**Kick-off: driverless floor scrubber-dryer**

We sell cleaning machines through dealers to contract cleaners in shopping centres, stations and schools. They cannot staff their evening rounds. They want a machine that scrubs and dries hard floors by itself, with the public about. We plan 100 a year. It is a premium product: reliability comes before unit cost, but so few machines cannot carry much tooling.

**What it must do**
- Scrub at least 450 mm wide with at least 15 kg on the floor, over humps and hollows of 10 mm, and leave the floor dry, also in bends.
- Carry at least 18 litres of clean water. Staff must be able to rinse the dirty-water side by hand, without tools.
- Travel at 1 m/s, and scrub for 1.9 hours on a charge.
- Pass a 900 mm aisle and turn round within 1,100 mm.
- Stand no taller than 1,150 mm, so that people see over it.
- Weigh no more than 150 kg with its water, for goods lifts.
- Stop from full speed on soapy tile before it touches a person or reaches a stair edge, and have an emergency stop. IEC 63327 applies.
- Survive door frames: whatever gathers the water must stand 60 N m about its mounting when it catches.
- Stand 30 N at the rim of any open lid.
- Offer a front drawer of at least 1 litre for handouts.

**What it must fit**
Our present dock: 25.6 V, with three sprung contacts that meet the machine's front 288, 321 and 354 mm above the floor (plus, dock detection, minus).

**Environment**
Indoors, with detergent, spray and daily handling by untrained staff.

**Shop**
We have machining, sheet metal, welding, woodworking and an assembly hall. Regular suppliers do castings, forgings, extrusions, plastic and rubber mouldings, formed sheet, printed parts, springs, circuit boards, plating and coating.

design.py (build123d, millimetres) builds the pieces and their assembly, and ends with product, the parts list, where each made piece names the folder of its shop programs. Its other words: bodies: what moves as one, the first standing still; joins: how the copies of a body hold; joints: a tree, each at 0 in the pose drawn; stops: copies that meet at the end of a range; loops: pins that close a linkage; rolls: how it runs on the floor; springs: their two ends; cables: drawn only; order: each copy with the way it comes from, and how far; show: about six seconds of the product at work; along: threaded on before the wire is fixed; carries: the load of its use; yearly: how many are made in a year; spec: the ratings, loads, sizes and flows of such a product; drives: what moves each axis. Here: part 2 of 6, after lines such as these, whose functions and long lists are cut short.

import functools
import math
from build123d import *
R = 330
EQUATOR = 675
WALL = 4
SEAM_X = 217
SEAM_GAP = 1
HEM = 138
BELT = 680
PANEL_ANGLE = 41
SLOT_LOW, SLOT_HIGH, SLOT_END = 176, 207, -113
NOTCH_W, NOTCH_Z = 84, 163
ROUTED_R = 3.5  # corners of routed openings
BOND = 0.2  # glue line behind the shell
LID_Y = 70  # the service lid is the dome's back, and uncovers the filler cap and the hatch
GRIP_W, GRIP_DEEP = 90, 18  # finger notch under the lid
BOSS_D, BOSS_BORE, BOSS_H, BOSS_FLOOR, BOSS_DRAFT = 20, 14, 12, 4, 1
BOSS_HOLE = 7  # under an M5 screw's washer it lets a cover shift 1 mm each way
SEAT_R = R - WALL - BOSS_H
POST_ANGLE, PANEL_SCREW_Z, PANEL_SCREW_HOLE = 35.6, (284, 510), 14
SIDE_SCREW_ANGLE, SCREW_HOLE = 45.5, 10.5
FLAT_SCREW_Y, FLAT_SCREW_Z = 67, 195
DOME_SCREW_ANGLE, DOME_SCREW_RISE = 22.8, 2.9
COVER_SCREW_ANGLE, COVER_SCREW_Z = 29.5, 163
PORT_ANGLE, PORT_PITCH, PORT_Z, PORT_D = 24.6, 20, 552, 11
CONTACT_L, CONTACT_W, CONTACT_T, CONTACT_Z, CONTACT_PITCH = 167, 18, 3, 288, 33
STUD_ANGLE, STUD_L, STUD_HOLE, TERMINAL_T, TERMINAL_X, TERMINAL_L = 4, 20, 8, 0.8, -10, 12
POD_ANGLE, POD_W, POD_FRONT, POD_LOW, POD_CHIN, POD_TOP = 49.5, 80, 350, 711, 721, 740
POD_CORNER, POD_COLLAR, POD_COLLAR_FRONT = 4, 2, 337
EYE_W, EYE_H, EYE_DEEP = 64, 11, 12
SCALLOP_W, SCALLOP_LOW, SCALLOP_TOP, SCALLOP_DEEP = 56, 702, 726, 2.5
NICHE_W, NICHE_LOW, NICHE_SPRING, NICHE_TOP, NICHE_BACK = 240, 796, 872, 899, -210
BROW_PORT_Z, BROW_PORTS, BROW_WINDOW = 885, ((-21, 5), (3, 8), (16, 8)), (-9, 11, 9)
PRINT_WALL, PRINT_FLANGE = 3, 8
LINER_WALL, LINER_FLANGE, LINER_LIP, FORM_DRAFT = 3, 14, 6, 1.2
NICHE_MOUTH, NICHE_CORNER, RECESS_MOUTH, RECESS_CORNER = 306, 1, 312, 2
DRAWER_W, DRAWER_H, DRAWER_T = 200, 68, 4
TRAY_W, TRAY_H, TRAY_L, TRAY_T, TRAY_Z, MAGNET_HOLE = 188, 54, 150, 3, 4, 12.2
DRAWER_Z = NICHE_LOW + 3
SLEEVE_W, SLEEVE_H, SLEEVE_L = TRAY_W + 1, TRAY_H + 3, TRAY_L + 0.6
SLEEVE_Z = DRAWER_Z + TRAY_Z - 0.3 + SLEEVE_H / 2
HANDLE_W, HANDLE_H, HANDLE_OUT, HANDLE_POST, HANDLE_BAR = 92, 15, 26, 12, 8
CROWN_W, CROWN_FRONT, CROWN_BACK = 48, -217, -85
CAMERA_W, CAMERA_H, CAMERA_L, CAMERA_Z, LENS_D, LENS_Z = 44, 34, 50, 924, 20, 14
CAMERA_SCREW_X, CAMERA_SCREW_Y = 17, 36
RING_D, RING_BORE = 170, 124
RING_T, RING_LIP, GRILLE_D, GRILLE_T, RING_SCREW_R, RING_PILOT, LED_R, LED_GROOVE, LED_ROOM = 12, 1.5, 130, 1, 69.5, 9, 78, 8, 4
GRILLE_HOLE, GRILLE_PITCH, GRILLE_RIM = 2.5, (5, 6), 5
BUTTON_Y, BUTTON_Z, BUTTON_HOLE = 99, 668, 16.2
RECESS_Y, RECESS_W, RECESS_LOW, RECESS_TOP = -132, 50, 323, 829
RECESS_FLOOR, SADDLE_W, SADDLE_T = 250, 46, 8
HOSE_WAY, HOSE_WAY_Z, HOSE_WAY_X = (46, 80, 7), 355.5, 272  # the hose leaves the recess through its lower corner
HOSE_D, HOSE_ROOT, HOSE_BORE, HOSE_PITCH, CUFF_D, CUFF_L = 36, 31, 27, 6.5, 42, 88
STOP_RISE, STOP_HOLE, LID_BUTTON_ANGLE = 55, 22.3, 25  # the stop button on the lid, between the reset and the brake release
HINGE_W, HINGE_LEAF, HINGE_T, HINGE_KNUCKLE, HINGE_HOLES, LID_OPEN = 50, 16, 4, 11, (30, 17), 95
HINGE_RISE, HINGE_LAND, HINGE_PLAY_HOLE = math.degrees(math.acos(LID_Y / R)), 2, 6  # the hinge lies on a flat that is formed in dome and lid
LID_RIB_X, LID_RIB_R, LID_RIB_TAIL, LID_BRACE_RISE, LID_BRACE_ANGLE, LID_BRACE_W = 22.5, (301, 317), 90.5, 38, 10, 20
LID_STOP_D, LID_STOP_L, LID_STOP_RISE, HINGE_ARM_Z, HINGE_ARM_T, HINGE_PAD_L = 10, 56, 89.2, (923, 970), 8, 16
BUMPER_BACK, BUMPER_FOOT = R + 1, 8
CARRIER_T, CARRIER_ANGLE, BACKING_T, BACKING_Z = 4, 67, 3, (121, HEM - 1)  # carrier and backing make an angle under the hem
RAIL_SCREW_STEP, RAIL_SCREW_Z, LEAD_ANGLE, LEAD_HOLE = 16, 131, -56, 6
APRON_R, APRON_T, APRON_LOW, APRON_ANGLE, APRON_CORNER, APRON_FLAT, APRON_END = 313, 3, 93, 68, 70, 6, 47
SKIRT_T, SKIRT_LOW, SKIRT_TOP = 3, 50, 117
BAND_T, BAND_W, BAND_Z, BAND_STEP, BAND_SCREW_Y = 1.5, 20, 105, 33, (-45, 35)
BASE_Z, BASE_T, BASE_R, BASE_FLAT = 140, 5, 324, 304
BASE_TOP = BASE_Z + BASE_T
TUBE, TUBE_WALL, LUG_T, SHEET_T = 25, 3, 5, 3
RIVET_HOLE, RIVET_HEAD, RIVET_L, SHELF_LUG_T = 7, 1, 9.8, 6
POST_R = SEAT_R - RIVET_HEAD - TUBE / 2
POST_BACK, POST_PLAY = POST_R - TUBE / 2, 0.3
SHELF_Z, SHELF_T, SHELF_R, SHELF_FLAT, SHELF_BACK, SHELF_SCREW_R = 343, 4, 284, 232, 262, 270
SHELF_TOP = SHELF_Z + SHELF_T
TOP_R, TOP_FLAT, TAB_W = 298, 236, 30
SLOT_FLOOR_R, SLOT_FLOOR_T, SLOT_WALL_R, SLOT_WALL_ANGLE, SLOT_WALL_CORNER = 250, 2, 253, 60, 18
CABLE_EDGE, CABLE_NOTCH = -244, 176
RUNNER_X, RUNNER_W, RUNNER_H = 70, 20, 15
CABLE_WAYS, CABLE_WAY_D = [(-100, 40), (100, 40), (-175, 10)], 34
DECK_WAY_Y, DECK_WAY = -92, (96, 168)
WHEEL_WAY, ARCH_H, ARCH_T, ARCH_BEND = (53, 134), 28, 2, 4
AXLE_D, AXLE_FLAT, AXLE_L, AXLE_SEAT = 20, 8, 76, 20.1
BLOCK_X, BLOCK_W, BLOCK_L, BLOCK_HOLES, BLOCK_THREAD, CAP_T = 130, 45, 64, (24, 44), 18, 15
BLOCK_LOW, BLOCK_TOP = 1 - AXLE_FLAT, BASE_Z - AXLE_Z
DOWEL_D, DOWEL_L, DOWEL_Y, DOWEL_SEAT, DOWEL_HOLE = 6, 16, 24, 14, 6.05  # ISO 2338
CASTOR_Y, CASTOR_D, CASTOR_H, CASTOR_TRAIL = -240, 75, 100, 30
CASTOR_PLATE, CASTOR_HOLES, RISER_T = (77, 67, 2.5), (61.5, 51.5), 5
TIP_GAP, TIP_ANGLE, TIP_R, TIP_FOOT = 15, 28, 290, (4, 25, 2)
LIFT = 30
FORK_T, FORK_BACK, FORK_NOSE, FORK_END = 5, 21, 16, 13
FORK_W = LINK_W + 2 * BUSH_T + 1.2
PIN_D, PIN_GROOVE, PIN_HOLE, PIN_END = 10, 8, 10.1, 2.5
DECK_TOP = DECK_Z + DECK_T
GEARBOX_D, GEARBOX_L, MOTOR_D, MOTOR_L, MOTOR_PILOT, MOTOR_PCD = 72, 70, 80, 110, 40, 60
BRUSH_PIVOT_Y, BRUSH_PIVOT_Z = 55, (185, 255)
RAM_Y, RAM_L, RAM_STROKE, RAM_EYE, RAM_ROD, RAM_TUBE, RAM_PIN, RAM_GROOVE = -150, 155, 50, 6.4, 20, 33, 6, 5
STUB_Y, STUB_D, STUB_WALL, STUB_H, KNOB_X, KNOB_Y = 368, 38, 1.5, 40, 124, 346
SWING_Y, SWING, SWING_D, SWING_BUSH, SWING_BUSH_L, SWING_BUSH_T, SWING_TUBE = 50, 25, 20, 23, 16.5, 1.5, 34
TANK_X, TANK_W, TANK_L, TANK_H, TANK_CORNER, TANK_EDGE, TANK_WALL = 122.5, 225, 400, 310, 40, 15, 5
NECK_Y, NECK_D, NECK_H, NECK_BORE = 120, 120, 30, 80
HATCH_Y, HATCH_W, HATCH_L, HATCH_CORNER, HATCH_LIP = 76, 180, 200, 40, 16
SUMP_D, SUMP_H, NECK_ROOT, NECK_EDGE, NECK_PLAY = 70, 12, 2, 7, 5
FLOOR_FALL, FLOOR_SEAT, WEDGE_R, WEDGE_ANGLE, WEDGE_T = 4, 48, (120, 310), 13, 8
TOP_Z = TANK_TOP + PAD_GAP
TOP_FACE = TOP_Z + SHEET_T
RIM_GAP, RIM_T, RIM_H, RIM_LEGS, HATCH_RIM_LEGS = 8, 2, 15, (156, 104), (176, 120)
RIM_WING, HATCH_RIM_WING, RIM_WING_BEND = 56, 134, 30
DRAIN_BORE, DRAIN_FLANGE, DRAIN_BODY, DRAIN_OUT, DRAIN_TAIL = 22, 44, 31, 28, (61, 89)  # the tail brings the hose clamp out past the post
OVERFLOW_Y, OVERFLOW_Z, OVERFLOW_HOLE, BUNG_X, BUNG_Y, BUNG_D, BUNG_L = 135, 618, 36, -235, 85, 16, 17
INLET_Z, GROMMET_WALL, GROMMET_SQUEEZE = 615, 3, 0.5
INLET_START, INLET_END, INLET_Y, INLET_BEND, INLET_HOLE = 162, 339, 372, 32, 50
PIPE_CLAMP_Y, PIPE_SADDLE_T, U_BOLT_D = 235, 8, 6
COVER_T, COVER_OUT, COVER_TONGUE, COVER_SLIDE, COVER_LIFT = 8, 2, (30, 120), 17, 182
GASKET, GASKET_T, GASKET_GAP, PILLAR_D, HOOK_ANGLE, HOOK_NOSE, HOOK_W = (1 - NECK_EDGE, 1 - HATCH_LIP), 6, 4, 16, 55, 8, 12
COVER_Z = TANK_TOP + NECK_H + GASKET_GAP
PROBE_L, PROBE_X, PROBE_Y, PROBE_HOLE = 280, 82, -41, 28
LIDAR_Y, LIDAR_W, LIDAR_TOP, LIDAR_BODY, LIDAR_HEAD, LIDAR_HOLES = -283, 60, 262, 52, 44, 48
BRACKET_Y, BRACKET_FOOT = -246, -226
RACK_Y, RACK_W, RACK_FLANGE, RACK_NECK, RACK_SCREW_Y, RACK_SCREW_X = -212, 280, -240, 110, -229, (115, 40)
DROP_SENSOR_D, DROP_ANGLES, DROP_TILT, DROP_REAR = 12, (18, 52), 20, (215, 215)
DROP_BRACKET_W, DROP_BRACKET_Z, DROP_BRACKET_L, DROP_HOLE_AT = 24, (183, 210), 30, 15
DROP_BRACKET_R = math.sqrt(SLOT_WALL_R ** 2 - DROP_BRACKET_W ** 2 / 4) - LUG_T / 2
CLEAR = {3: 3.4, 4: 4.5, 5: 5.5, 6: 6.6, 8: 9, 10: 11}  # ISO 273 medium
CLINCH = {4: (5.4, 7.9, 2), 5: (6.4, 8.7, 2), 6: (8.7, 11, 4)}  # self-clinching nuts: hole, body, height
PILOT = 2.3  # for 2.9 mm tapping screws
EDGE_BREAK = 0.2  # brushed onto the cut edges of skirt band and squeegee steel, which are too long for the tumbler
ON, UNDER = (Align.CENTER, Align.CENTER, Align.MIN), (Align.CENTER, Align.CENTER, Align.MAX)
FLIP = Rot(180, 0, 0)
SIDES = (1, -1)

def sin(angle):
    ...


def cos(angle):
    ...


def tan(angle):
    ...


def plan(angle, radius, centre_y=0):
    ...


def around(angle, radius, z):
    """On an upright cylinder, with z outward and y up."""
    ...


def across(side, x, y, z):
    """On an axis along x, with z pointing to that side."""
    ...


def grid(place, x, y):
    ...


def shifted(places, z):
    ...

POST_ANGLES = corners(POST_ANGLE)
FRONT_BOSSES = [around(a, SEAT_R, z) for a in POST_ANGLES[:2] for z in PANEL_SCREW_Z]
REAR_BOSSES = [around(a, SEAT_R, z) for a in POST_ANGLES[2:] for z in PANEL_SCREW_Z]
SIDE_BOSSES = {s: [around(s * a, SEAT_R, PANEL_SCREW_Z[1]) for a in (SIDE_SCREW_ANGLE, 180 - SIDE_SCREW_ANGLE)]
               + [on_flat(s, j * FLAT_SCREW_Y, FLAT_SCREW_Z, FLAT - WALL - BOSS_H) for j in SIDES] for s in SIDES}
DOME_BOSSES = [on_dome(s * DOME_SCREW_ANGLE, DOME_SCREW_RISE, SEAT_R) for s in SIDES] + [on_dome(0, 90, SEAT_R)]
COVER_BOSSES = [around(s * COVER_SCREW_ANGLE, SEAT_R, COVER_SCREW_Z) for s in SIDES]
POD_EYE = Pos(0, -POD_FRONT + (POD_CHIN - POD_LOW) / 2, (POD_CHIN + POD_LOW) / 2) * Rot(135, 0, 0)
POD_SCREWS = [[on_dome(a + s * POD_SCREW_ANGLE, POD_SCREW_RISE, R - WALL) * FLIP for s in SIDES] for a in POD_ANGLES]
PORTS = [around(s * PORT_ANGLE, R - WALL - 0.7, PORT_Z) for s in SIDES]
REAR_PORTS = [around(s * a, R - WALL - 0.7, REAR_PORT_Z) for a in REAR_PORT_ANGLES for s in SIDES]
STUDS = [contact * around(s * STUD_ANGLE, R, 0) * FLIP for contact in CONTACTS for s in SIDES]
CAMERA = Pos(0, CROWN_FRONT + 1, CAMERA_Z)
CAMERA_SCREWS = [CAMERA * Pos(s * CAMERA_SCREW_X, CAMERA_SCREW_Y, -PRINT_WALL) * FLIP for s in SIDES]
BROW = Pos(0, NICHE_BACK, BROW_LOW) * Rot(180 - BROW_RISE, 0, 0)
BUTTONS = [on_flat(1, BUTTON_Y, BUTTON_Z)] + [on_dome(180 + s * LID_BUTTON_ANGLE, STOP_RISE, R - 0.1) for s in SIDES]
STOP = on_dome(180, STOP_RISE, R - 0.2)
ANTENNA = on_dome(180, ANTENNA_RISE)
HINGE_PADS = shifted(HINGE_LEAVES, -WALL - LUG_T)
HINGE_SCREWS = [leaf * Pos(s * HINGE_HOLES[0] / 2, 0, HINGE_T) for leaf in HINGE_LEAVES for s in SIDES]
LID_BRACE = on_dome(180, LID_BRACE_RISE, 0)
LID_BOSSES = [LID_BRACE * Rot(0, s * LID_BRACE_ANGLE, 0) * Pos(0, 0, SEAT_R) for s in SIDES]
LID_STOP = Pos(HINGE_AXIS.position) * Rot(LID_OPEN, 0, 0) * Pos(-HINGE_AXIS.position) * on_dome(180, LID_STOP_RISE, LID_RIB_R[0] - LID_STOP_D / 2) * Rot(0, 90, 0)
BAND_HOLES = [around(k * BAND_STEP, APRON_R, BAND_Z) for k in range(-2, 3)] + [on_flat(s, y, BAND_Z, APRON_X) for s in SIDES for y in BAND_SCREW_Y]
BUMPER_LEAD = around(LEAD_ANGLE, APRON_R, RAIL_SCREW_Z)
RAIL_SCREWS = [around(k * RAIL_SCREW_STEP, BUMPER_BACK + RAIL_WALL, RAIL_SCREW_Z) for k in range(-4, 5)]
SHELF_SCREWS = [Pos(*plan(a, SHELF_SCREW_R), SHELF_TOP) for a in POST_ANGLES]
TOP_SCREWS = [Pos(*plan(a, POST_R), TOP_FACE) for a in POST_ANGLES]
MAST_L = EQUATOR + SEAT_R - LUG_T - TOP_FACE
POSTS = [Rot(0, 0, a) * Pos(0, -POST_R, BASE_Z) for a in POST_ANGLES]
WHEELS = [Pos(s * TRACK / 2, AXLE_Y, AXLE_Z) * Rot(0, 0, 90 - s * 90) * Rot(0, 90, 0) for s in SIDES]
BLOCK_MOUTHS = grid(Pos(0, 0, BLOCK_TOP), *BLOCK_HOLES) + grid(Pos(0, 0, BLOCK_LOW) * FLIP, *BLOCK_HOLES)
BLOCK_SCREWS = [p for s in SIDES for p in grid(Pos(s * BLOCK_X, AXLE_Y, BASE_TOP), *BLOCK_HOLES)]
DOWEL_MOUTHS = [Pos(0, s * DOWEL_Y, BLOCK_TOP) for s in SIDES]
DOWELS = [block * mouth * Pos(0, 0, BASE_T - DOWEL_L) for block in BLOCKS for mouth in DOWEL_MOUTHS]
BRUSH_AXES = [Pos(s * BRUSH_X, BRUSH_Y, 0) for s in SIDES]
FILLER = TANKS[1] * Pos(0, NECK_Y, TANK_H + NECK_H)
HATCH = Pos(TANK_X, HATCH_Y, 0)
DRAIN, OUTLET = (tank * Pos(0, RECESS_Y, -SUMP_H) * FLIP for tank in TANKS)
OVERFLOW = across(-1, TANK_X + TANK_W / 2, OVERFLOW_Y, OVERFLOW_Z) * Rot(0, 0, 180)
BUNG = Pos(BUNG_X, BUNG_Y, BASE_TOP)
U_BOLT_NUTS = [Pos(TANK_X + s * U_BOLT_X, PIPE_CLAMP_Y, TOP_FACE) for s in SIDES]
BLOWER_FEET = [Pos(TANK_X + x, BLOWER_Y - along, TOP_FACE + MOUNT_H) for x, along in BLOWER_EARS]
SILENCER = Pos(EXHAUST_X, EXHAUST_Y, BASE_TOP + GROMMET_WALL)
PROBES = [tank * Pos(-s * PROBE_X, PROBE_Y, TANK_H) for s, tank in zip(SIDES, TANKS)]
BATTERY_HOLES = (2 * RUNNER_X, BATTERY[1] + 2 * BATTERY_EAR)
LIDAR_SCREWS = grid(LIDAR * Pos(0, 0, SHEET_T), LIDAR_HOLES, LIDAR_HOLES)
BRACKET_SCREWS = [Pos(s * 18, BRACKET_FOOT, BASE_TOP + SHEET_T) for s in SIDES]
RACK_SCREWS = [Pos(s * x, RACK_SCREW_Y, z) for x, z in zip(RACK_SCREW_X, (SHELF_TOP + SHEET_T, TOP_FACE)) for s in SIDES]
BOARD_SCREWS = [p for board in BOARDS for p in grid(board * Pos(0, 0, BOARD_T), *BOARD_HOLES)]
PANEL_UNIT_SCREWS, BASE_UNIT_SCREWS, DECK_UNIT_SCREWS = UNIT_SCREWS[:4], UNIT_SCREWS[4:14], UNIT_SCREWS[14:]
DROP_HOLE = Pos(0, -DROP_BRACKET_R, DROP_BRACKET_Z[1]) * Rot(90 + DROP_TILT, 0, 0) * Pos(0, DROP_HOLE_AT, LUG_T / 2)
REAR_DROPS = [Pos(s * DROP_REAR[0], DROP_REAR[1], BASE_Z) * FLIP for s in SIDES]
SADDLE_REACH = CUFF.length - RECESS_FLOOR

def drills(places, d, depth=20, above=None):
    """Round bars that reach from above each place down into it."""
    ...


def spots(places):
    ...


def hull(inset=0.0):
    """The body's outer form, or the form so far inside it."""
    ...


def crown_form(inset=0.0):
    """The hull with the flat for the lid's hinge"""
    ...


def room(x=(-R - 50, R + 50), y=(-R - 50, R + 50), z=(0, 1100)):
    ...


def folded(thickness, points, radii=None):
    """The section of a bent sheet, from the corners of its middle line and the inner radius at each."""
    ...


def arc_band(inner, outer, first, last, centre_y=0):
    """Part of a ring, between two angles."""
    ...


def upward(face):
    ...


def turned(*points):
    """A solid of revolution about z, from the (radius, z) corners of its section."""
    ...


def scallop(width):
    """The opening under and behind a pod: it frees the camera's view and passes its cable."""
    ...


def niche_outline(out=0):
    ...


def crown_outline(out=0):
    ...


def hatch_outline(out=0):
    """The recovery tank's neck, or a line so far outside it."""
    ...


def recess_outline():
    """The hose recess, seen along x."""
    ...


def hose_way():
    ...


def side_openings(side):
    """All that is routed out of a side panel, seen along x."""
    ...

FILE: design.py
# ---------------------------------------------------------------- Shell
def make_dome():
    with BuildPart() as dome:
        add(crown_form())
        add(crown_form(WALL), mode=Mode.SUBTRACT)
        add(room((-SEAM_X + SEAM_GAP / 2, SEAM_X - SEAM_GAP / 2), (-R - 50, LID_Y - SEAM_GAP / 2), (BELT + SEAM_GAP / 2, 1100)), mode=Mode.INTERSECT)
        with BuildSketch(Plane.XZ.offset(-NICHE_BACK)):
            add([niche_outline(), scallop(SCALLOP_W)])
        extrude(amount=R, mode=Mode.SUBTRACT)
        with BuildSketch(Plane.XY.offset(NICHE_TOP)):
            add(crown_outline())
        extrude(amount=R, mode=Mode.SUBTRACT)
        add(drills(DOME_BOSSES, SCREW_HOLE) + drills(POD_SCREWS[0], CLEAR[3]), mode=Mode.SUBTRACT)
        add(drills([ANTENNA], 8) + drills(HINGE_SCREWS[:2], HINGE_PLAY_HOLE), mode=Mode.SUBTRACT)
    return dome.part


def make_service_lid():
    with BuildPart() as lid:
        add(crown_form())
        add(crown_form(WALL), mode=Mode.SUBTRACT)
        add(room((-SEAM_X + SEAM_GAP, SEAM_X - SEAM_GAP), (LID_Y + SEAM_GAP / 2, R + 50), (BELT + SEAM_GAP / 2, 1100)), mode=Mode.INTERSECT)
        add(drills(HINGE_SCREWS[2:], CLEAR[4]) + drills(LID_BOSSES, SCREW_HOLE) + drills([STOP], STOP_HOLE) + drills(BUTTONS[1:], BUTTON_HOLE), mode=Mode.SUBTRACT)
    return lid.part


def make_hinge_pad():  # one behind each leaf
    with BuildPart() as pad:
        with BuildSketch():
            RectangleRounded(HINGE_W + 4, HINGE_PAD_L, 2)
            with GridLocations(HINGE_HOLES[0], 0, 2, 1):
                Circle(4 / 2, mode=Mode.SUBTRACT)
        extrude(amount=LUG_T)
    return pad.part


def pad_seat(k):
    """The front and the rear edge of a hinge pad's underside, seen along x."""
    return [tuple((HINGE_PADS[k] * Pos(0, s * HINGE_PAD_L / 2, 0)).position)[1:] for s in SIDES]


def make_hinge_arm():
    """Welded to the mast's back, it carries the dome's hinge pad and the lid's stop bar"""
    (low, high), (_, y, z) = HINGE_ARM_Z, LID_STOP.position
    with BuildPart() as arm:
        with BuildSketch(Plane.YZ) as outline:
            Polygon((TUBE / 2, low), (y + 14, low), (y + 14, z + 10), *pad_seat(0)[::-1], (TUBE, high), (TUBE / 2, high), align=None)
            fillet(outline.vertices().group_by(Axis.X)[-1], 6)
            with Locations((y, z)):
                Circle(LID_STOP_D / 2 + 0.1, mode=Mode.SUBTRACT)
        extrude(amount=HINGE_ARM_T / 2, both=True)
    return arm.part


def make_lid_stop():
    return disc(LID_STOP_D, LID_STOP_L)


def make_lid_rib():
    """It joins the lid's hinge pad to the brace, and its tail reaches under the dome and swings down onto the stop bar"""
    front, rear = pad_seat(1)
    with BuildPart() as rib:
        with BuildSketch(Plane.YZ):
            add(upward(arc_band(*LID_RIB_R, 90 + LID_BRACE_RISE, 90 + LID_RIB_TAIL, EQUATOR)))
            Polygon(front, (front[0] - 8, front[1] - 8), (rear[0] + 4, rear[1] - 10), rear, align=None)
        extrude(amount=SHEET_T / 2, both=True)
        split(bisect_by=Plane(LID_BRACE * Pos(0, LID_BRACE_W / 2, 0) * Rot(-90, 0, 0)), keep=Keep.TOP)
    return rib.part


def make_lid_brace():
    """Welded across the ribs' ends, it takes the screws of the lid's two bosses"""
    middle = SEAT_R - LUG_T / 2
    x, z = middle * sin(LID_BRACE_ANGLE) + 12 * cos(LID_BRACE_ANGLE), middle * cos(LID_BRACE_ANGLE) - 12 * sin(LID_BRACE_ANGLE)
    with BuildPart() as brace:
        with BuildSketch(Plane.XZ):
            add(folded(LUG_T, [(-x, z), (0, middle / cos(LID_BRACE_ANGLE)), (x, z)]))
        extrude(amount=LID_BRACE_W / 2, both=True)
        add(drills([LID_BRACE.inverse() * boss for boss in LID_BOSSES], 5, 2 * LUG_T), mode=Mode.SUBTRACT)
    return brace.part


def port_holes(ports):
    return drills([port * Pos(s * PORT_PITCH / 2, 0, 0) for port in ports for s in SIDES], PORT_D)


def side_panel(side):
    with BuildPart() as panel:
        add(hull())
        add(hull(WALL), mode=Mode.SUBTRACT)
        add(room(sorted((side * (SEAM_X + SEAM_GAP / 2), side * (R + 50))), z=(HEM, 1100)), mode=Mode.INTERSECT)
        with BuildSketch(Plane.YZ):
            add(side_openings(side))
        extrude(amount=side * R, mode=Mode.SUBTRACT)
        add(drills(SIDE_BOSSES[side], SCREW_HOLE) + drills(POD_SCREWS[side], CLEAR[3]), mode=Mode.SUBTRACT)
        add(port_holes(REAR_PORTS[2:]), mode=Mode.SUBTRACT)
        if side > 0:
            add(drills(BUTTONS[:1], BUTTON_HOLE), mode=Mode.SUBTRACT)
    return panel.part


def make_hose_side_panel():
    return side_panel(1)


def make_plain_side_panel():
    return side_panel(-1)


def edge_notch(angle, width, low, corner):
    """A notch in a draped panel's upper edge, with its flanks square to the sheet."""
    half = math.degrees(width / 2 / R)
    with BuildPart() as notch:
        with BuildSketch(Plane.XY.offset(low)):
            add(arc_band(R - 2 * WALL, R + WALL, angle - half, angle + half))
        extrude(amount=40)
        fillet(notch.edges().group_by(Axis.Z)[0].filter_by(GeomType.LINE), corner)
    return notch.part


def make_front_panel():
    with BuildPart() as panel:
        with BuildSketch(Plane.XY.offset(SLOT_HIGH)):
            add(arc_band(R - WALL, R, -PANEL_ANGLE, PANEL_ANGLE))
        extrude(amount=BELT - SEAM_GAP / 2 - SLOT_HIGH)
        add(drills(FRONT_BOSSES, PANEL_SCREW_HOLE) + drills(STUDS, STUD_HOLE), mode=Mode.SUBTRACT)
        add(port_holes(PORTS), mode=Mode.SUBTRACT)
    return panel.part


def make_rear_panel():
    with BuildPart() as panel:
        with BuildSketch(Plane.XY.offset(HEM)):
            add(arc_band(R - WALL, R, 180 - PANEL_ANGLE, 180 + PANEL_ANGLE))
        extrude(amount=BELT - SEAM_GAP / 2 - HEM)
        add(drills(REAR_BOSSES, PANEL_SCREW_HOLE) + port_holes(REAR_PORTS[:2]), mode=Mode.SUBTRACT)
        add(drills([around(180 - math.degrees(math.asin(TANK_X / (R - WALL / 2))), R, INLET_Z)], INLET_HOLE), mode=Mode.SUBTRACT)
        add(edge_notch(180, GRIP_W, BELT - GRIP_DEEP, 12), mode=Mode.SUBTRACT)
    return panel.part


def make_base_cover():
    with BuildPart() as cover:
        with BuildSketch(Plane.XY.offset(HEM)):
            add(arc_band(R - WALL, R, -PANEL_ANGLE, PANEL_ANGLE))
        extrude(amount=SLOT_LOW - HEM)
        add(edge_notch(0, NOTCH_W, NOTCH_Z, 2), mode=Mode.SUBTRACT)
        add(drills(COVER_BOSSES, SCREW_HOLE), mode=Mode.SUBTRACT)
    return cover.part


def make_screw_boss():  # bonded behind a cover, on a stepped pin through the cover's hole; it sinks the screw's head
    high = BOSS_H - BOND
    with BuildPart() as boss:
        with BuildSketch(Plane.XY.offset(high)):
            Circle(BOSS_D / 2)
        extrude(amount=-high, taper=BOSS_DRAFT)
        with BuildSketch(Plane.XY.offset(high)):
            Circle(BOSS_BORE / 2)
        extrude(amount=BOSS_FLOOR - high, taper=BOSS_DRAFT, mode=Mode.SUBTRACT)
        fillet(boss.edges().filter_by(GeomType.CIRCLE).group_by(Axis.Z)[1], 1)
        Hole(BOSS_HOLE / 2)
    return boss.part


def make_contact_strip():
    half = math.degrees(CONTACT_L / 2 / R)
    with BuildPart() as strip:
        with BuildSketch():
            add(arc_band(R, R + CONTACT_T, -half - 2, half + 2))
        extrude(amount=CONTACT_W / 2, both=True)
        for s in SIDES:
            with BuildSketch(Plane(around(s * math.degrees((CONTACT_L - CONTACT_W) / 2 / R), R, 0))):
                with Locations((s * CONTACT_W, 0)):
                    Rectangle(2 * CONTACT_W, 2 * CONTACT_W)
                Circle(CONTACT_W / 2, mode=Mode.SUBTRACT)
            extrude(amount=10, both=True, mode=Mode.SUBTRACT)
    return strip.part


def make_camera_pod():
    chin = POD_CHIN - POD_LOW
    with BuildPart() as tongue:  # it lies in the shell's opening, and is the scallop's floor
        with BuildSketch(Plane.XZ.offset(R - 20)):
            with Locations((0, 0.6)):
                add(scallop(SCALLOP_W - 9))
        extrude(amount=20)
        add(hull(SCALLOP_DEEP), mode=Mode.INTERSECT)
        add(room((-22, 22), (-POD_COLLAR_FRONT, -300), (POD_LOW, POD_TOP)))
        add(hull(SCALLOP_DEEP + 2), mode=Mode.SUBTRACT)
        split(bisect_by=Plane.XY.offset(POD_LOW + PRINT_WALL), keep=Keep.BOTTOM)
    with BuildPart() as pod:
        with BuildSketch(Plane.YZ):
            Polygon((-POD_FRONT, POD_TOP), (-POD_FRONT, POD_CHIN), (chin - POD_FRONT, POD_LOW), (-300, POD_LOW), (-300, POD_TOP), align=None)
        extrude(amount=POD_W / 2, both=True)
        with BuildSketch():
            with Locations([(s * POD_W / 2, -POD_FRONT) for s in SIDES]):
                RegularPolygon(POD_CORNER, 4)
        extrude(amount=POD_TOP, mode=Mode.SUBTRACT)
        add(room((-POD_W / 2 - POD_COLLAR, POD_W / 2 + POD_COLLAR), (-POD_COLLAR_FRONT, -300), (POD_LOW, POD_TOP)))
        add(hull(), mode=Mode.SUBTRACT)
        add(tongue.part)
        with BuildSketch(Plane(POD_EYE)):
            RectangleRounded(EYE_W + 2 * BOND, EYE_H + 2 * BOND, 2)
        extrude(amount=-EYE_DEEP, mode=Mode.SUBTRACT)
        add(room((-20, 20), (12 - POD_FRONT, -300), (POD_LOW + PRINT_WALL, POD_TOP - 5)), mode=Mode.SUBTRACT)  # room for the plug
        add(drills(POD_SCREWS[0], PILOT, 15), mode=Mode.SUBTRACT)
    return pod.part


@functools.cache
def niche_form(out=0):
    """All that lies in front of the niche's face, or of a face so far behind it: the room for the drawer has a slanting brow."""
    with BuildPart() as hollow:
        with BuildSketch(Plane.XZ.offset(NICHE_MOUTH)):
            add(niche_outline(out))
        extrude(amount=-NICHE_MOUTH - NICHE_BACK - out, taper=FORM_DRAFT)
        split(bisect_by=Plane(BROW).offset(-out), keep=Keep.TOP)
        fillet([e for e in hollow.edges() if e.bounding_box().min.Y > 20 - NICHE_MOUTH], NICHE_CORNER + out)
    return flanged(hollow.part, room((-NICHE_W / 2 - 30, NICHE_W / 2 + 30), (-R, -100), (NICHE_LOW - 30, NICHE_TOP + 30)), out)


def flanged(hollow, surround, out):
    """A hollow that runs out with a rounded lip on the shell's inner face, or so far behind it."""
    with BuildPart() as form:
        add(surround)
        add(hull(WALL + BOND + out), mode=Mode.SUBTRACT)
        add(hollow)
        fillet(form.edges(Select.NEW), LINER_LIP - out)
    return form.part


def niche_openings():
    """The drawer's mouth and the brow's window, seen from the front."""
    with BuildSketch() as openings:
        with Locations((0, SLEEVE_Z)):
            RectangleRounded(SLEEVE_W, SLEEVE_H, ROUTED_R)
        with Locations((BROW_WINDOW[0], BROW_PORT_Z)):
            RectangleRounded(*BROW_WINDOW[1:], 2.5)
        for x, d in BROW_PORTS:
            with Locations((x, BROW_PORT_Z)):
                Circle(d / 2)
    return openings.sketch


def make_drawer_niche():
    half = NICHE_W / 2 + LINER_FLANGE
    with BuildPart() as niche:
        add(niche_form(LINER_WALL))
        add(room((-half, half), (-R, 0), (NICHE_LOW - LINER_FLANGE, NICHE_TOP + LINER_FLANGE)), mode=Mode.INTERSECT)
        add(niche_form(), mode=Mode.SUBTRACT)
        with BuildSketch(Plane.XZ):
            add(niche_openings())
        extrude(amount=R, mode=Mode.SUBTRACT)
    return niche.part


def make_drawer_sleeve():
    x, z = (SLEEVE_W + LINER_WALL) / 2, (SLEEVE_H + LINER_WALL) / 2
    with BuildPart() as tunnel:
        with BuildSketch(Plane.XZ):
            add(folded(LINER_WALL, [(-0.5, z), (-x, z), (-x, -z), (x, -z), (x, z), (0.5, z)], [ROUTED_R] * 4))
        extrude(amount=-SLEEVE_L)
    return tunnel.part


def make_sleeve_end():
    with BuildPart() as end:
        with BuildSketch(Plane.XZ):
            RectangleRounded(SLEEVE_W + 2 * LINER_WALL, SLEEVE_H + 2 * LINER_WALL, ROUTED_R + LINER_WALL)
            with Locations((0, TRAY_Z + TRAY_H / 2 + DRAWER_Z - SLEEVE_Z)):
                Circle(MAGNET_HOLE / 2, mode=Mode.SUBTRACT)
        extrude(amount=-LINER_WALL)
    return end.part


def make_drawer_front():
    with BuildPart() as front:
        with BuildSketch(Plane.XZ):
            RectangleRounded(DRAWER_W, DRAWER_H, 3, align=(Align.CENTER, Align.MIN))
        extrude(amount=DRAWER_T)
    return front.part


def make_drawer_tray():
    x, low = (TRAY_W - TRAY_T) / 2, TRAY_Z + TRAY_T / 2
    with BuildPart() as tray:
        with BuildSketch(Plane.XZ):
            add(folded(TRAY_T, [(-x, TRAY_Z + TRAY_H), (-x, low), (x, low), (x, TRAY_Z + TRAY_H)]))
        extrude(amount=-TRAY_L)
    return tray.part


def make_drawer_back():
    with BuildPart() as back:
        with BuildSketch(Plane.XZ.offset(-TRAY_L)):
            with Locations((0, TRAY_Z + TRAY_H / 2)):
                RectangleRounded(TRAY_W, TRAY_H, 2 * TRAY_T)
                Circle(MAGNET_HOLE / 2, mode=Mode.SUBTRACT)
        extrude(amount=-TRAY_T)
    return back.part


def make_drawer_handle():
    with BuildPart() as handle:
        with BuildSketch() as outline:
            Rectangle(HANDLE_W, HANDLE_OUT, align=(Align.CENTER, Align.MAX))
            Rectangle(HANDLE_W - 2 * HANDLE_POST, HANDLE_OUT - HANDLE_BAR, align=(Align.CENTER, Align.MAX), mode=Mode.SUBTRACT)
            fillet([v for v in outline.vertices() if v.Y < -1], 3)
        extrude(amount=HANDLE_H)
    return handle.part


def make_crown_strip():
    seat = (CROWN_FRONT - 5, CROWN_FRONT + 1 + CAMERA_L)
    with BuildPart() as strip:
        add(room((-CROWN_W / 2 - PRINT_FLANGE, CROWN_W / 2 + PRINT_FLANGE), (CROWN_FRONT + 16, CROWN_BACK + PRINT_FLANGE), (NICHE_TOP, 1100)))  # bonding flange
        add(hull(WALL + BOND), mode=Mode.INTERSECT)
        with BuildSketch(Plane.XY.offset(CAMERA_Z - PRINT_WALL)):
            add(crown_outline(-0.4))
        extrude(amount=100)
        add(hull(1.5), mode=Mode.INTERSECT)
        add(hull(WALL + BOND + PRINT_WALL), mode=Mode.SUBTRACT)
        add(room((-CROWN_W / 2 + 0.4, CROWN_W / 2 - 0.4), (CROWN_FRONT + 5, seat[1] + PRINT_WALL), (CAMERA_Z - PRINT_WALL, 1100)) & hull(WALL))
        add(room((-CAMERA_W / 2 - 0.3, CAMERA_W / 2 + 0.3), (seat[0], seat[1] + 0.3), (CAMERA_Z, 1100)), mode=Mode.SUBTRACT)
        add(drills(CAMERA_SCREWS, CLEAR[3], 5) + drills([CAMERA * Pos(0, CAMERA_L, LENS_Z) * Rot(90, 0, 0)], 14, 6), mode=Mode.SUBTRACT)
    return strip.part


def make_camera_housing():
    with BuildPart() as housing:
        Box(CAMERA_W, CAMERA_L, CAMERA_H, align=(Align.CENTER, Align.MIN, Align.MIN))
        fillet([e for e in housing.edges() if e.center().Z > 1 and e.center().Y < CAMERA_L - 1], 2.5)
        add(room((-13.2, 13.2), (PRINT_WALL, CAMERA_L), (LENS_Z - 11.2, LENS_Z + 15.2)), mode=Mode.SUBTRACT)
        add(drills([Pos(0, 0, LENS_Z) * Rot(90, 0, 0)], LENS_D + 0.4, 5), mode=Mode.SUBTRACT)
        add(drills([Pos(s * CAMERA_SCREW_X, CAMERA_SCREW_Y, 0) * FLIP for s in SIDES], PILOT, 9), mode=Mode.SUBTRACT)
    return housing.part


def make_light_ring():
    """Opal polycarbonate, with its back on z = 0: the grille lies behind its lip, and the LEDs stand in its groove."""
    with BuildPart() as ring:
        Cylinder(RING_D / 2, RING_T, align=UNDER)
        CounterBoreHole(RING_BORE / 2, GRILLE_D / 2, RING_T - RING_LIP)
        with BuildSketch():
            Circle(LED_R + LED_GROOVE / 2)
            Circle(LED_R - LED_GROOVE / 2, mode=Mode.SUBTRACT)
        extrude(amount=-LED_ROOM, mode=Mode.SUBTRACT)
        with PolarLocations(RING_SCREW_R, 3, 90):
            Hole(PILOT / 2, RING_PILOT)
    return ring.part


def make_grille():
    across_pitch, up_pitch = GRILLE_PITCH
    with BuildPart() as grille:
        with BuildSketch():
            Circle(GRILLE_D / 2 - BOND)
            with Locations([(i * across_pitch, j * up_pitch) for i in range(-12, 13) for j in range(-10, 11) if math.hypot(i * across_pitch, j * up_pitch) < RING_BORE / 2 - GRILLE_RIM]):
                Circle(GRILLE_HOLE / 2, mode=Mode.SUBTRACT)
        extrude(amount=GRILLE_T)
    return grille.part

@functools.cache
def recess_form(out=0):
    """All that lies in front of the recess's face, or of a face so far behind it: the floor behind the drain hose follows the dome."""
    with BuildPart() as hollow:
        with BuildSketch(Plane.YZ.offset(RECESS_MOUTH)):
            add(recess_outline())
            if out:
                offset(amount=out)
        extrude(amount=-150, taper=FORM_DRAFT)
        with BuildSketch(Plane.XZ):
            with Locations((0, EQUATOR)):
                Circle(RECESS_FLOOR - out)
                Rectangle(2 * (RECESS_FLOOR - out), EQUATOR, align=(Align.CENTER, Align.MAX))
        extrude(amount=R, mode=Mode.SUBTRACT)
        fillet(hollow.edges(Select.NEW), RECESS_CORNER + out)
    return flanged(hollow.part, room((100, R), (RECESS_Y - 75, RECESS_Y + 75), (RECESS_LOW - 50, RECESS_TOP + 35)), out)


def make_hose_recess():
    half = RECESS_W / 2 + LINER_FLANGE
    with BuildPart() as recess:
        add(recess_form(LINER_WALL))
        add(room((0, R), (RECESS_Y - half, RECESS_Y + half), (RECESS_LOW - LINER_FLANGE, RECESS_TOP + LINER_FLANGE)), mode=Mode.INTERSECT)
        add(recess_form(), mode=Mode.SUBTRACT)
        extrude(Plane.YZ * hose_way(), amount=HOSE_WAY_X, mode=Mode.SUBTRACT)
    return recess.part


def make_hose_saddle():  # the drain hose's cuff snaps into it
    with BuildPart() as saddle:
        with BuildSketch() as outline:
            Rectangle(SADDLE_REACH + 6, SADDLE_W, align=(Align.MIN, Align.CENTER))
            chamfer(outline.vertices().group_by(Axis.X)[0], RECESS_CORNER)
            with Locations((SADDLE_REACH, 0)):
                Circle(CUFF_D / 2 + 0.2, mode=Mode.SUBTRACT)
        extrude(amount=SADDLE_T / 2, both=True)
    return saddle.part


# ---------------------------------------------------------------- Skirt
def apron_section(out, thickness):
    """The plan of a strip that lies so far outside the apron's face: an arc round the front, a corner and a straight on each side."""
    middle = out + thickness / 2
    tangent = APRON_FLAT + (APRON_CORNER + middle) * tan((90 - APRON_ANGLE) / 2)
    x, y = plan(APRON_ANGLE, APRON_R + middle)
    x, y = x + tangent * cos(APRON_ANGLE), y + tangent * sin(APRON_ANGLE)
    points = [(-x, APRON_END), (-x, y), (0, -(APRON_R + middle) / cos(APRON_ANGLE)), (x, y), (x, APRON_END)]
    return folded(thickness, points, [APRON_CORNER + out, APRON_R + out, APRON_CORNER + out])


def skirt_strip(out, thickness, low, high, hole, ways=(), edge=0):
    with BuildPart() as strip:
        with BuildSketch(Plane.XY.offset(low)):
            add(apron_section(out, thickness))
        extrude(amount=high - low)
        if edge:
            chamfer(strip.faces().filter_by(Plane.XY).edges() + strip.edges().filter_by(Axis.Z).group_by(Axis.Y)[-1], edge)
        add(drills(BAND_HOLES, hole, 8) + drills(ways, 7, 8), mode=Mode.SUBTRACT)
    return strip.part


def make_apron():
    return skirt_strip(-APRON_T, APRON_T, APRON_LOW, BASE_Z, CLINCH[6][0], [BUMPER_LEAD])


def make_skirt():
    return skirt_strip(0, SKIRT_T, SKIRT_LOW, SKIRT_TOP, 7)


def make_skirt_band(edge=EDGE_BREAK):
    return skirt_strip(SKIRT_T, BAND_T, BAND_Z - BAND_W / 2, BAND_Z + BAND_W / 2, 7, edge=edge)


def make_bumper_carrier():
    with BuildPart() as carrier:
        with BuildSketch():
            add(arc_band(APRON_R, BUMPER_BACK - BACKING_T, -CARRIER_ANGLE, CARRIER_ANGLE))
        extrude(amount=CARRIER_T)
    return carrier.part


def make_bumper_backing():  # the switch edge's rail is screwed to its face
    low, high = BACKING_Z
    with BuildPart() as backing:
        with BuildSketch(Plane.XY.offset(low)):
            add(arc_band(BUMPER_BACK - BACKING_T, BUMPER_BACK, -CARRIER_ANGLE, CARRIER_ANGLE))
        extrude(amount=high - low)
        add(drills(RAIL_SCREWS, 4) + drills([BUMPER_LEAD], LEAD_HOLE, 30), mode=Mode.SUBTRACT)
    return backing.part


# ---------------------------------------------------------------- Frame
def make_base_plate():
    with BuildPart() as plate:
        with BuildSketch():
            Circle(BASE_R)
            Rectangle(2 * BASE_FLAT, 2 * R, mode=Mode.INTERSECT)
            with Locations(spots(WHEELS)):
                RectangleRounded(*WHEEL_WAY, 4, mode=Mode.SUBTRACT)
            with Locations((0, DECK_WAY_Y)):
                RectangleRounded(*DECK_WAY, 6, mode=Mode.SUBTRACT)
            with Locations(shifted(POSTS, -BASE_Z)):  # the posts stand in these for welding
                RectangleRounded(TUBE + POST_PLAY, TUBE + POST_PLAY, TUBE_WALL + 1, mode=Mode.SUBTRACT)
            holes = {MOTOR_D + 16: spots(BRUSH_AXES), CABLE_WAY_D: CABLE_WAYS, DROP_SENSOR_D: spots(REAR_DROPS), CLEAR[10]: [(0, SWING_Y)],
                     STUB_D + 2 * GROMMET_WALL: spots([SILENCER]), OVERFLOW_HOLE: spots([OVERFLOW * Pos(0, 0, DRAIN_OUT)]), BUNG_D: spots([BUNG]),
                     CLEAR[8]: spots(BLOCK_SCREWS), DOWEL_HOLE: spots(DOWELS), 5: spots(BRACKET_SCREWS), 4: spots(BASE_UNIT_SCREWS)}
            for d, centres in holes.items():
                with Locations(centres):
                    Circle(d / 2, mode=Mode.SUBTRACT)
        extrude(amount=BASE_T)
    return plate.part


def make_wheel_arch():  # with its two cheeks it keeps the tyre's spray out of the battery bay
    y, top = (WHEEL_WAY[1] + ARCH_T) / 2, ARCH_H - ARCH_T / 2
    with BuildPart() as arch:
        with BuildSketch(Plane.YZ):
            add(folded(ARCH_T, [(-y, 0), (-y, top), (y, top), (y, 0)], [ARCH_BEND] * 2))
        extrude(amount=WHEEL_WAY[0] / 2, both=True)
    return arch.part


def make_arch_cheek():
    with BuildPart() as cheek:
        with BuildSketch() as outline:
            Rectangle(WHEEL_WAY[1] + 2 * ARCH_T, ARCH_H, align=(Align.CENTER, Align.MIN))
            fillet(outline.vertices().group_by(Axis.Y)[-1], ARCH_BEND + ARCH_T)
        extrude(amount=ARCH_T)
    return cheek.part


def make_sensor_bracket():
    """Welded behind the slot's wall, it holds a drop sensor over the lidar's plane and aims it out through the slot."""
    low, knee = DROP_BRACKET_Z
    with BuildPart() as bracket:
        with BuildSketch(Plane.YZ):
            add(folded(LUG_T, [(-DROP_BRACKET_R, low), (-DROP_BRACKET_R, knee), (-DROP_BRACKET_R - DROP_BRACKET_L * sin(DROP_TILT), knee + DROP_BRACKET_L * cos(DROP_TILT))]))
        extrude(amount=DROP_BRACKET_W / 2, both=True)
        add(drills([DROP_HOLE], DROP_SENSOR_D, 2 * LUG_T), mode=Mode.SUBTRACT)
    return bracket.part


def square_tube(length):
    with BuildPart() as tube:
        with BuildSketch():
            RectangleRounded(TUBE, TUBE, TUBE_WALL + 1)
            RectangleRounded(TUBE - 2 * TUBE_WALL, TUBE - 2 * TUBE_WALL, 1, mode=Mode.SUBTRACT)
        extrude(amount=length)
    return tube.part


def make_post():
    with BuildPart() as post:
        add(square_tube(TOP_Z - LUG_T - BASE_Z))
        add(drills([around(0, TUBE / 2, z - BASE_Z) for z in PANEL_SCREW_Z], RIVET_HOLE, 6), mode=Mode.SUBTRACT)
    return post.part


def make_mast():
    return square_tube(MAST_L)


def make_tip_leg():
    return square_tube(BASE_Z - TIP_GAP - TIP_FOOT[0])


def lug(width, length, thickness, holes, d):
    """A flat plate from y = 0 to its length, with tapped holes."""
    with BuildPart() as plate:
        with BuildSketch():
            Rectangle(width, length, align=(Align.CENTER, Align.MIN))
            with Locations(holes):
                Circle(d / 2, mode=Mode.SUBTRACT)
        extrude(amount=thickness)
    return plate.part


def make_post_cap():
    with BuildPart() as cap:
        with BuildSketch():
            RectangleRounded(TUBE - 2, TUBE - 2, TUBE_WALL)
            Circle(5 / 2, mode=Mode.SUBTRACT)
        extrude(amount=LUG_T)
    return cap.part


def make_shelf_lug():
    reach = POST_BACK - SHELF_SCREW_R
    return lug(TUBE - 8, reach + 10, SHELF_LUG_T, [(0, reach)], 6)


def make_cover_lug():
    return lug(22, SLOT_LOW - SLOT_FLOOR_T - BASE_TOP, LUG_T, [(0, COVER_SCREW_Z - BASE_TOP)], 5)


def make_side_bracket():
    high = FLAT_SCREW_Z - BASE_TOP
    return lug(2 * FLAT_SCREW_Y + 26, high + 13, LUG_T, [(s * FLAT_SCREW_Y, high) for s in SIDES], 5)


def make_side_lug():
    """Welded to a post's flank, it reaches round to the side panel's screw."""
    turn, x = SIDE_SCREW_ANGLE - POST_ANGLE, (TUBE + LUG_T) / 2
    seat_x, seat_y = plan(turn, SEAT_R - LUG_T / 2)
    with BuildPart() as side_lug:
        with BuildSketch():
            add(folded(LUG_T, [(x, -POST_BACK), (x, seat_y - (seat_x - x) * tan(turn)), (seat_x + 12 * cos(turn), seat_y + 12 * sin(turn))]))
        extrude(amount=12, both=True)
        add(drills([around(turn, SEAT_R, 0)], 5, 2 * LUG_T), mode=Mode.SUBTRACT)
    return side_lug.part


def make_slot_floor():
    with BuildPart() as floor:
        with BuildSketch():
            add(arc_band(SLOT_FLOOR_R, BASE_R, 0, 80))
            with Locations((NOTCH_W / 2, SLOT_END + SLOT_FLOOR_T + 1)):
                Rectangle(BASE_FLAT - NOTCH_W / 2, R, align=(Align.MIN, Align.MAX), mode=Mode.INTERSECT)
            with Locations(Rot(0, 0, POST_ANGLE) * Pos(0, 0.3 - POST_R)):
                RectangleRounded(TUBE + 0.6, TUBE + 0.6, TUBE_WALL, mode=Mode.SUBTRACT)
        extrude(amount=SLOT_FLOOR_T / 2, both=True)
    return floor.part


def make_slot_wall():
    """It closes the back of the lidar's slot: an arc with a wing at each end."""
    middle, y = SLOT_WALL_R + SLOT_FLOOR_T / 2, SLOT_END + SLOT_FLOOR_T / 2
    x = (middle + y * cos(SLOT_WALL_ANGLE)) / sin(SLOT_WALL_ANGLE)
    points = [(2 - BASE_FLAT, y), (-x, y), (0, -middle / cos(SLOT_WALL_ANGLE)), (x, y), (BASE_FLAT - 2, y)]
    with BuildPart() as wall:
        with BuildSketch(Plane.XY.offset(SLOT_LOW)):
            add(folded(SLOT_FLOOR_T, points, [SLOT_WALL_CORNER, SLOT_WALL_R, SLOT_WALL_CORNER]))
        extrude(amount=SLOT_HIGH - SLOT_LOW)
    return wall.part


def make_battery_runner():
    with BuildPart() as runner:
        Box(RUNNER_W, BATTERY_HOLES[1] + 22, RUNNER_H, align=UNDER)
        with GridLocations(0, BATTERY_HOLES[1], 1, 2):
            Hole(6 / 2)
    return runner.part


def make_castor_riser():
    x, high = CASTOR_PLATE[0] / 2 + 12, BASE_Z - CASTOR_H
    with BuildPart() as riser:
        with BuildSketch(Plane.XZ):
            add(folded(RISER_T, [(-x, high), (-x, RISER_T / 2), (x, RISER_T / 2), (x, high)]))
        extrude(amount=CASTOR_PLATE[1] / 2 + 3, both=True)
        add(drills(grid(Pos(0, 0, 0), *CASTOR_HOLES), CLEAR[8], 8), mode=Mode.SUBTRACT)
    return riser.part


def make_shelf():
    """It carries the tanks and is a closed roof over the battery."""
    with BuildPart() as shelf:
        with BuildSketch():
            Circle(SHELF_R)
            with Locations((0, CABLE_EDGE)):
                Rectangle(2 * SHELF_FLAT, SHELF_BACK - CABLE_EDGE, align=(Align.CENTER, Align.MIN), mode=Mode.INTERSECT)
            with Locations((TANK_X + DRAIN_TAIL[1] / 2, RECESS_Y)):  # the drain elbow passes here as the tank goes in
                SlotOverall(DRAIN_TAIL[1] + 16, DRAIN_BODY + 4, mode=Mode.SUBTRACT)
            holes = {SUMP_D + 2 * NECK_ROOT: spots([DRAIN, OUTLET]), CLEAR[6]: spots(SHELF_SCREWS) + [(0, RAM_Y)], CLINCH[5][0]: spots(RACK_SCREWS[:2])}
            for d, centres in holes.items():
                with Locations(centres):
                    Circle(d / 2, mode=Mode.SUBTRACT)
        extrude(amount=SHELF_T)
    return shelf.part


def make_top_deck():
    """It clamps the tanks, and its three tabs meet the dome and the lid."""
    reach = SEAT_R - SHEET_T / 2
    seat_y, seat_z = -reach * cos(DOME_SCREW_RISE), EQUATOR + reach * sin(DOME_SCREW_RISE) - TOP_Z
    heel = seat_y - (seat_z - SHEET_T / 2) * tan(DOME_SCREW_RISE)
    with BuildPart() as tab:
        with BuildSketch(Plane.YZ):
            add(folded(SHEET_T, [(20 - TOP_R, SHEET_T / 2), (heel, SHEET_T / 2), (seat_y + 10 * sin(DOME_SCREW_RISE), seat_z + 10 * cos(DOME_SCREW_RISE))]))
        extrude(amount=TAB_W / 2, both=True)
    with BuildPart() as deck:
        with BuildSketch():
            Circle(TOP_R)
            Rectangle(2 * TOP_FLAT, 2 * R, mode=Mode.INTERSECT)
            with Locations([Rot(0, 0, a) * Pos(0, 2 - POST_R) for a in POST_ANGLES]):
                RectangleRounded(TUBE + 4, TUBE + 4, 5)
            with Locations((0, CABLE_EDGE)):
                RectangleRounded(CABLE_NOTCH, 100, 10, align=(Align.CENTER, Align.MAX), mode=Mode.SUBTRACT)
            with Locations(spots([HATCH])):
                add(hatch_outline(NECK_PLAY / 2), mode=Mode.SUBTRACT)
            holes = {NECK_D + NECK_PLAY: spots([FILLER]), PROBE_HOLE: spots(PROBES), CLEAR[6]: spots(U_BOLT_NUTS),
                     CLEAR[5]: spots(TOP_SCREWS + RACK_SCREWS[2:]), CLINCH[6][0]: spots(BLOWER_FEET), CLINCH[4][0]: spots(DECK_UNIT_SCREWS), 9: [(0, 0)]}
            for d, centres in holes.items():
                with Locations(centres):
                    Circle(d / 2, mode=Mode.SUBTRACT)
        extrude(amount=SHEET_T)
        with Locations([Rot(0, 0, a) for a in (DOME_SCREW_ANGLE, -DOME_SCREW_ANGLE, 180)]):
            add(tab.part)
        add(drills([Pos(0, 0, -TOP_Z) * boss for boss in DOME_BOSSES[:2]], CLINCH[5][0], 6), mode=Mode.SUBTRACT)
    return deck.part


def spill_rim(width, length, corner, legs, wing):
    """Seal-welded round a neck of that size, it leads what is spilt over the deck's rear edge, clear of shelf and battery.
    Its inner leg ends in a wing that turns the water outward, past the battery's sockets and service plug."""
    x, y = width / 2 + RIM_GAP + RIM_T / 2, length / 2 + RIM_GAP + RIM_T / 2
    with BuildPart() as rim:
        with BuildSketch():
            add(folded(RIM_T, [(wing - x, legs[0]), (-x, legs[0]), (-x, -y), (x, -y), (x, legs[1])], [RIM_WING_BEND, corner, corner]))
        extrude(amount=RIM_H / 2, both=True)
    return rim.part


def make_spill_rim():
    return spill_rim(NECK_D, NECK_D, NECK_D / 2, RIM_LEGS, RIM_WING)


def make_hatch_rim():
    return spill_rim(HATCH_W, HATCH_L, HATCH_CORNER + RIM_GAP, HATCH_RIM_LEGS, HATCH_RIM_WING)


def make_cover_hook():
    """Welded to the top deck at a front corner of the hatch: the cover slides in under its ramp, which presses it onto its gasket."""
    foot, throat = HATCH_CORNER + RIM_GAP + RIM_T, HATCH_CORNER + COVER_OUT + 0.5
    seat, tip = COVER_Z + COVER_T - TOP_FACE, throat - HOOK_NOSE
    with BuildPart() as hook:
        with BuildSketch() as outline:
            Polygon((foot, 0), (foot + HOOK_W, 0), (foot + HOOK_W, seat + 10), (tip, seat + 10), (tip, seat + 2), (throat - 3, seat), (throat, seat),
                    (throat, RIM_H + 2), (foot, RIM_H + 2), align=None)
            fillet(outline.vertices().group_by(Axis.Y)[-1], 4)
        extrude(amount=LUG_T / 2, both=True)
    return hook.part


def make_cover_pillar():  # welded to the top deck; the star knob draws the cover down onto it, which sets the gasket's squeeze
    return sleeve(PILLAR_D, 6, COVER_Z - TOP_FACE, 0)


def make_tank_wedge():
    """Welded on the shelf along a line from the sump, it carries the recovery tank's sloping floor."""
    near, far = WEDGE_R
    with BuildPart() as wedge:
        with BuildSketch():
            Polygon((near, 0), (far, 0), *[(r, (r - FLOOR_SEAT) * tan(FLOOR_FALL)) for r in (far, near)], align=None)
        extrude(amount=WEDGE_T / 2, both=True)
    return wedge.part


def make_pipe_saddle():  # welded under the top deck; a U-bolt draws the inlet pipe into it
    with BuildPart() as saddle:
        with BuildSketch():
            with Locations((0, TOP_Z - INLET_Z)):
                Rectangle(STUB_D - 4, TOP_Z - INLET_Z - 10, align=(Align.CENTER, Align.MAX))
            Circle(STUB_D / 2, mode=Mode.SUBTRACT)
        extrude(amount=PIPE_SADDLE_T / 2, both=True)
    return saddle.part


def make_electronics_panel():
    y, low, high = RACK_Y + SHEET_T / 2, SHELF_TOP + SHEET_T / 2, TOP_Z - SHEET_T / 2
    with BuildPart() as panel:
        with BuildSketch(Plane.YZ):
            add(folded(SHEET_T, [(RACK_FLANGE, low), (y, low), (y, high), (RACK_FLANGE, high)], [SHEET_T + 1] * 2))
        extrude(amount=RACK_W / 2, both=True)
        with BuildSketch(Plane.XZ):
            with Locations([(s * (RACK_NECK + RACK_W) / 2, TOP_Z) for s in SIDES]):
                RectangleRounded(RACK_W, 40, 5)
        extrude(amount=R, mode=Mode.SUBTRACT)
        add(drills(RACK_SCREWS[:2], CLEAR[5], 8, 2) + drills(RACK_SCREWS[2:], CLINCH[5][0], 8), mode=Mode.SUBTRACT)
        add(drills(PANEL_UNIT_SCREWS, CLINCH[4][0], 10) + drills(BOARD_SCREWS, 4.2), mode=Mode.SUBTRACT)
    return panel.part


def make_lidar_bracket():
    low, high = BASE_TOP + SHEET_T / 2, LIDAR_TOP + SHEET_T / 2
    with BuildPart() as bracket:
        with BuildSketch(Plane.YZ):
            add(folded(SHEET_T, [(BRACKET_FOOT + 10, low), (BRACKET_Y, low), (BRACKET_Y, high), (LIDAR_Y - LIDAR_W / 2, high)], [SHEET_T + 1] * 2))
        extrude(amount=LIDAR_W / 2 + 1, both=True)
        add(drills(BRACKET_SCREWS, CLEAR[5], 5) + drills(LIDAR_SCREWS, CLEAR[4], 5), mode=Mode.SUBTRACT)
    return bracket.part


# ---------------------------------------------------------------- Wheel clamps
def block_outline():
    with BuildSketch() as outline:
        with Locations((0, BLOCK_LOW)):
            Rectangle(BLOCK_L, BLOCK_TOP - BLOCK_LOW, align=(Align.CENTER, Align.MIN))
        with Locations((0, (AXLE_D - AXLE_SEAT) / 2)):
            Circle(AXLE_SEAT / 2, mode=Mode.SUBTRACT)
            Rectangle(AXLE_SEAT, AXLE_D, align=(Align.CENTER, Align.MAX), mode=Mode.SUBTRACT)
        chamfer([v for v in outline.vertices() if abs(v.Y) > 1], 1)
    return outline.face()


def make_wheel_block():
    seat = turned((0, 0), (DOWEL_D / 2, 0), (DOWEL_D / 2, -DOWEL_SEAT), (DOWEL_D / 2 - 0.1, -DOWEL_SEAT - 0.5), (0, -DOWEL_SEAT - 2.2))  # reamed, over the drill's point
    with BuildPart() as block:
        with BuildSketch(Plane.YZ):
            add(block_outline())
        extrude(amount=BLOCK_W / 2, both=True)
        add(drills(BLOCK_MOUTHS, 8, BLOCK_THREAD, 0) + drills(BLOCK_MOUTHS, 6.8, BLOCK_THREAD + 5, 0), mode=Mode.SUBTRACT)
        add([mouth * seat for mouth in DOWEL_MOUTHS], mode=Mode.SUBTRACT)
    return block.part


def make_wheel_cap():
    with BuildPart() as cap:
        Box(BLOCK_W, BLOCK_L, CAP_T, align=UNDER)
        with GridLocations(*BLOCK_HOLES, 2, 2):
            Hole(CLEAR[8] / 2)
    return cap.part


# ---------------------------------------------------------------- Lifts
def fork(low, pivots):
    """An upright channel that takes the ends of two links, with its web toward +y."""
    x, y = (FORK_W + FORK_T) / 2, FORK_BACK + FORK_T / 2
    with BuildPart() as channel:
        with BuildSketch():
            add(folded(FORK_T, [(-x, -FORK_NOSE), (-x, y), (x, y), (x, -FORK_NOSE)], [FORK_T + 1] * 2))
        extrude(amount=pivots[1] + FORK_END - low)
        fillet(channel.edges().filter_by(Axis.X).group_by(Axis.Y)[0].group_by(Axis.Z)[-1], 10)
        add(drills([across(1, 0, 0, z - low) for z in pivots], PIN_HOLE, FORK_W), mode=Mode.SUBTRACT)
    return channel.part


def make_frame_tower():
    return fork(BASE_TOP, BRUSH_PIVOT_Z)


def make_deck_tower():
    return fork(DECK_TOP - LIFT / 2, BRUSH_PIVOT_Z)
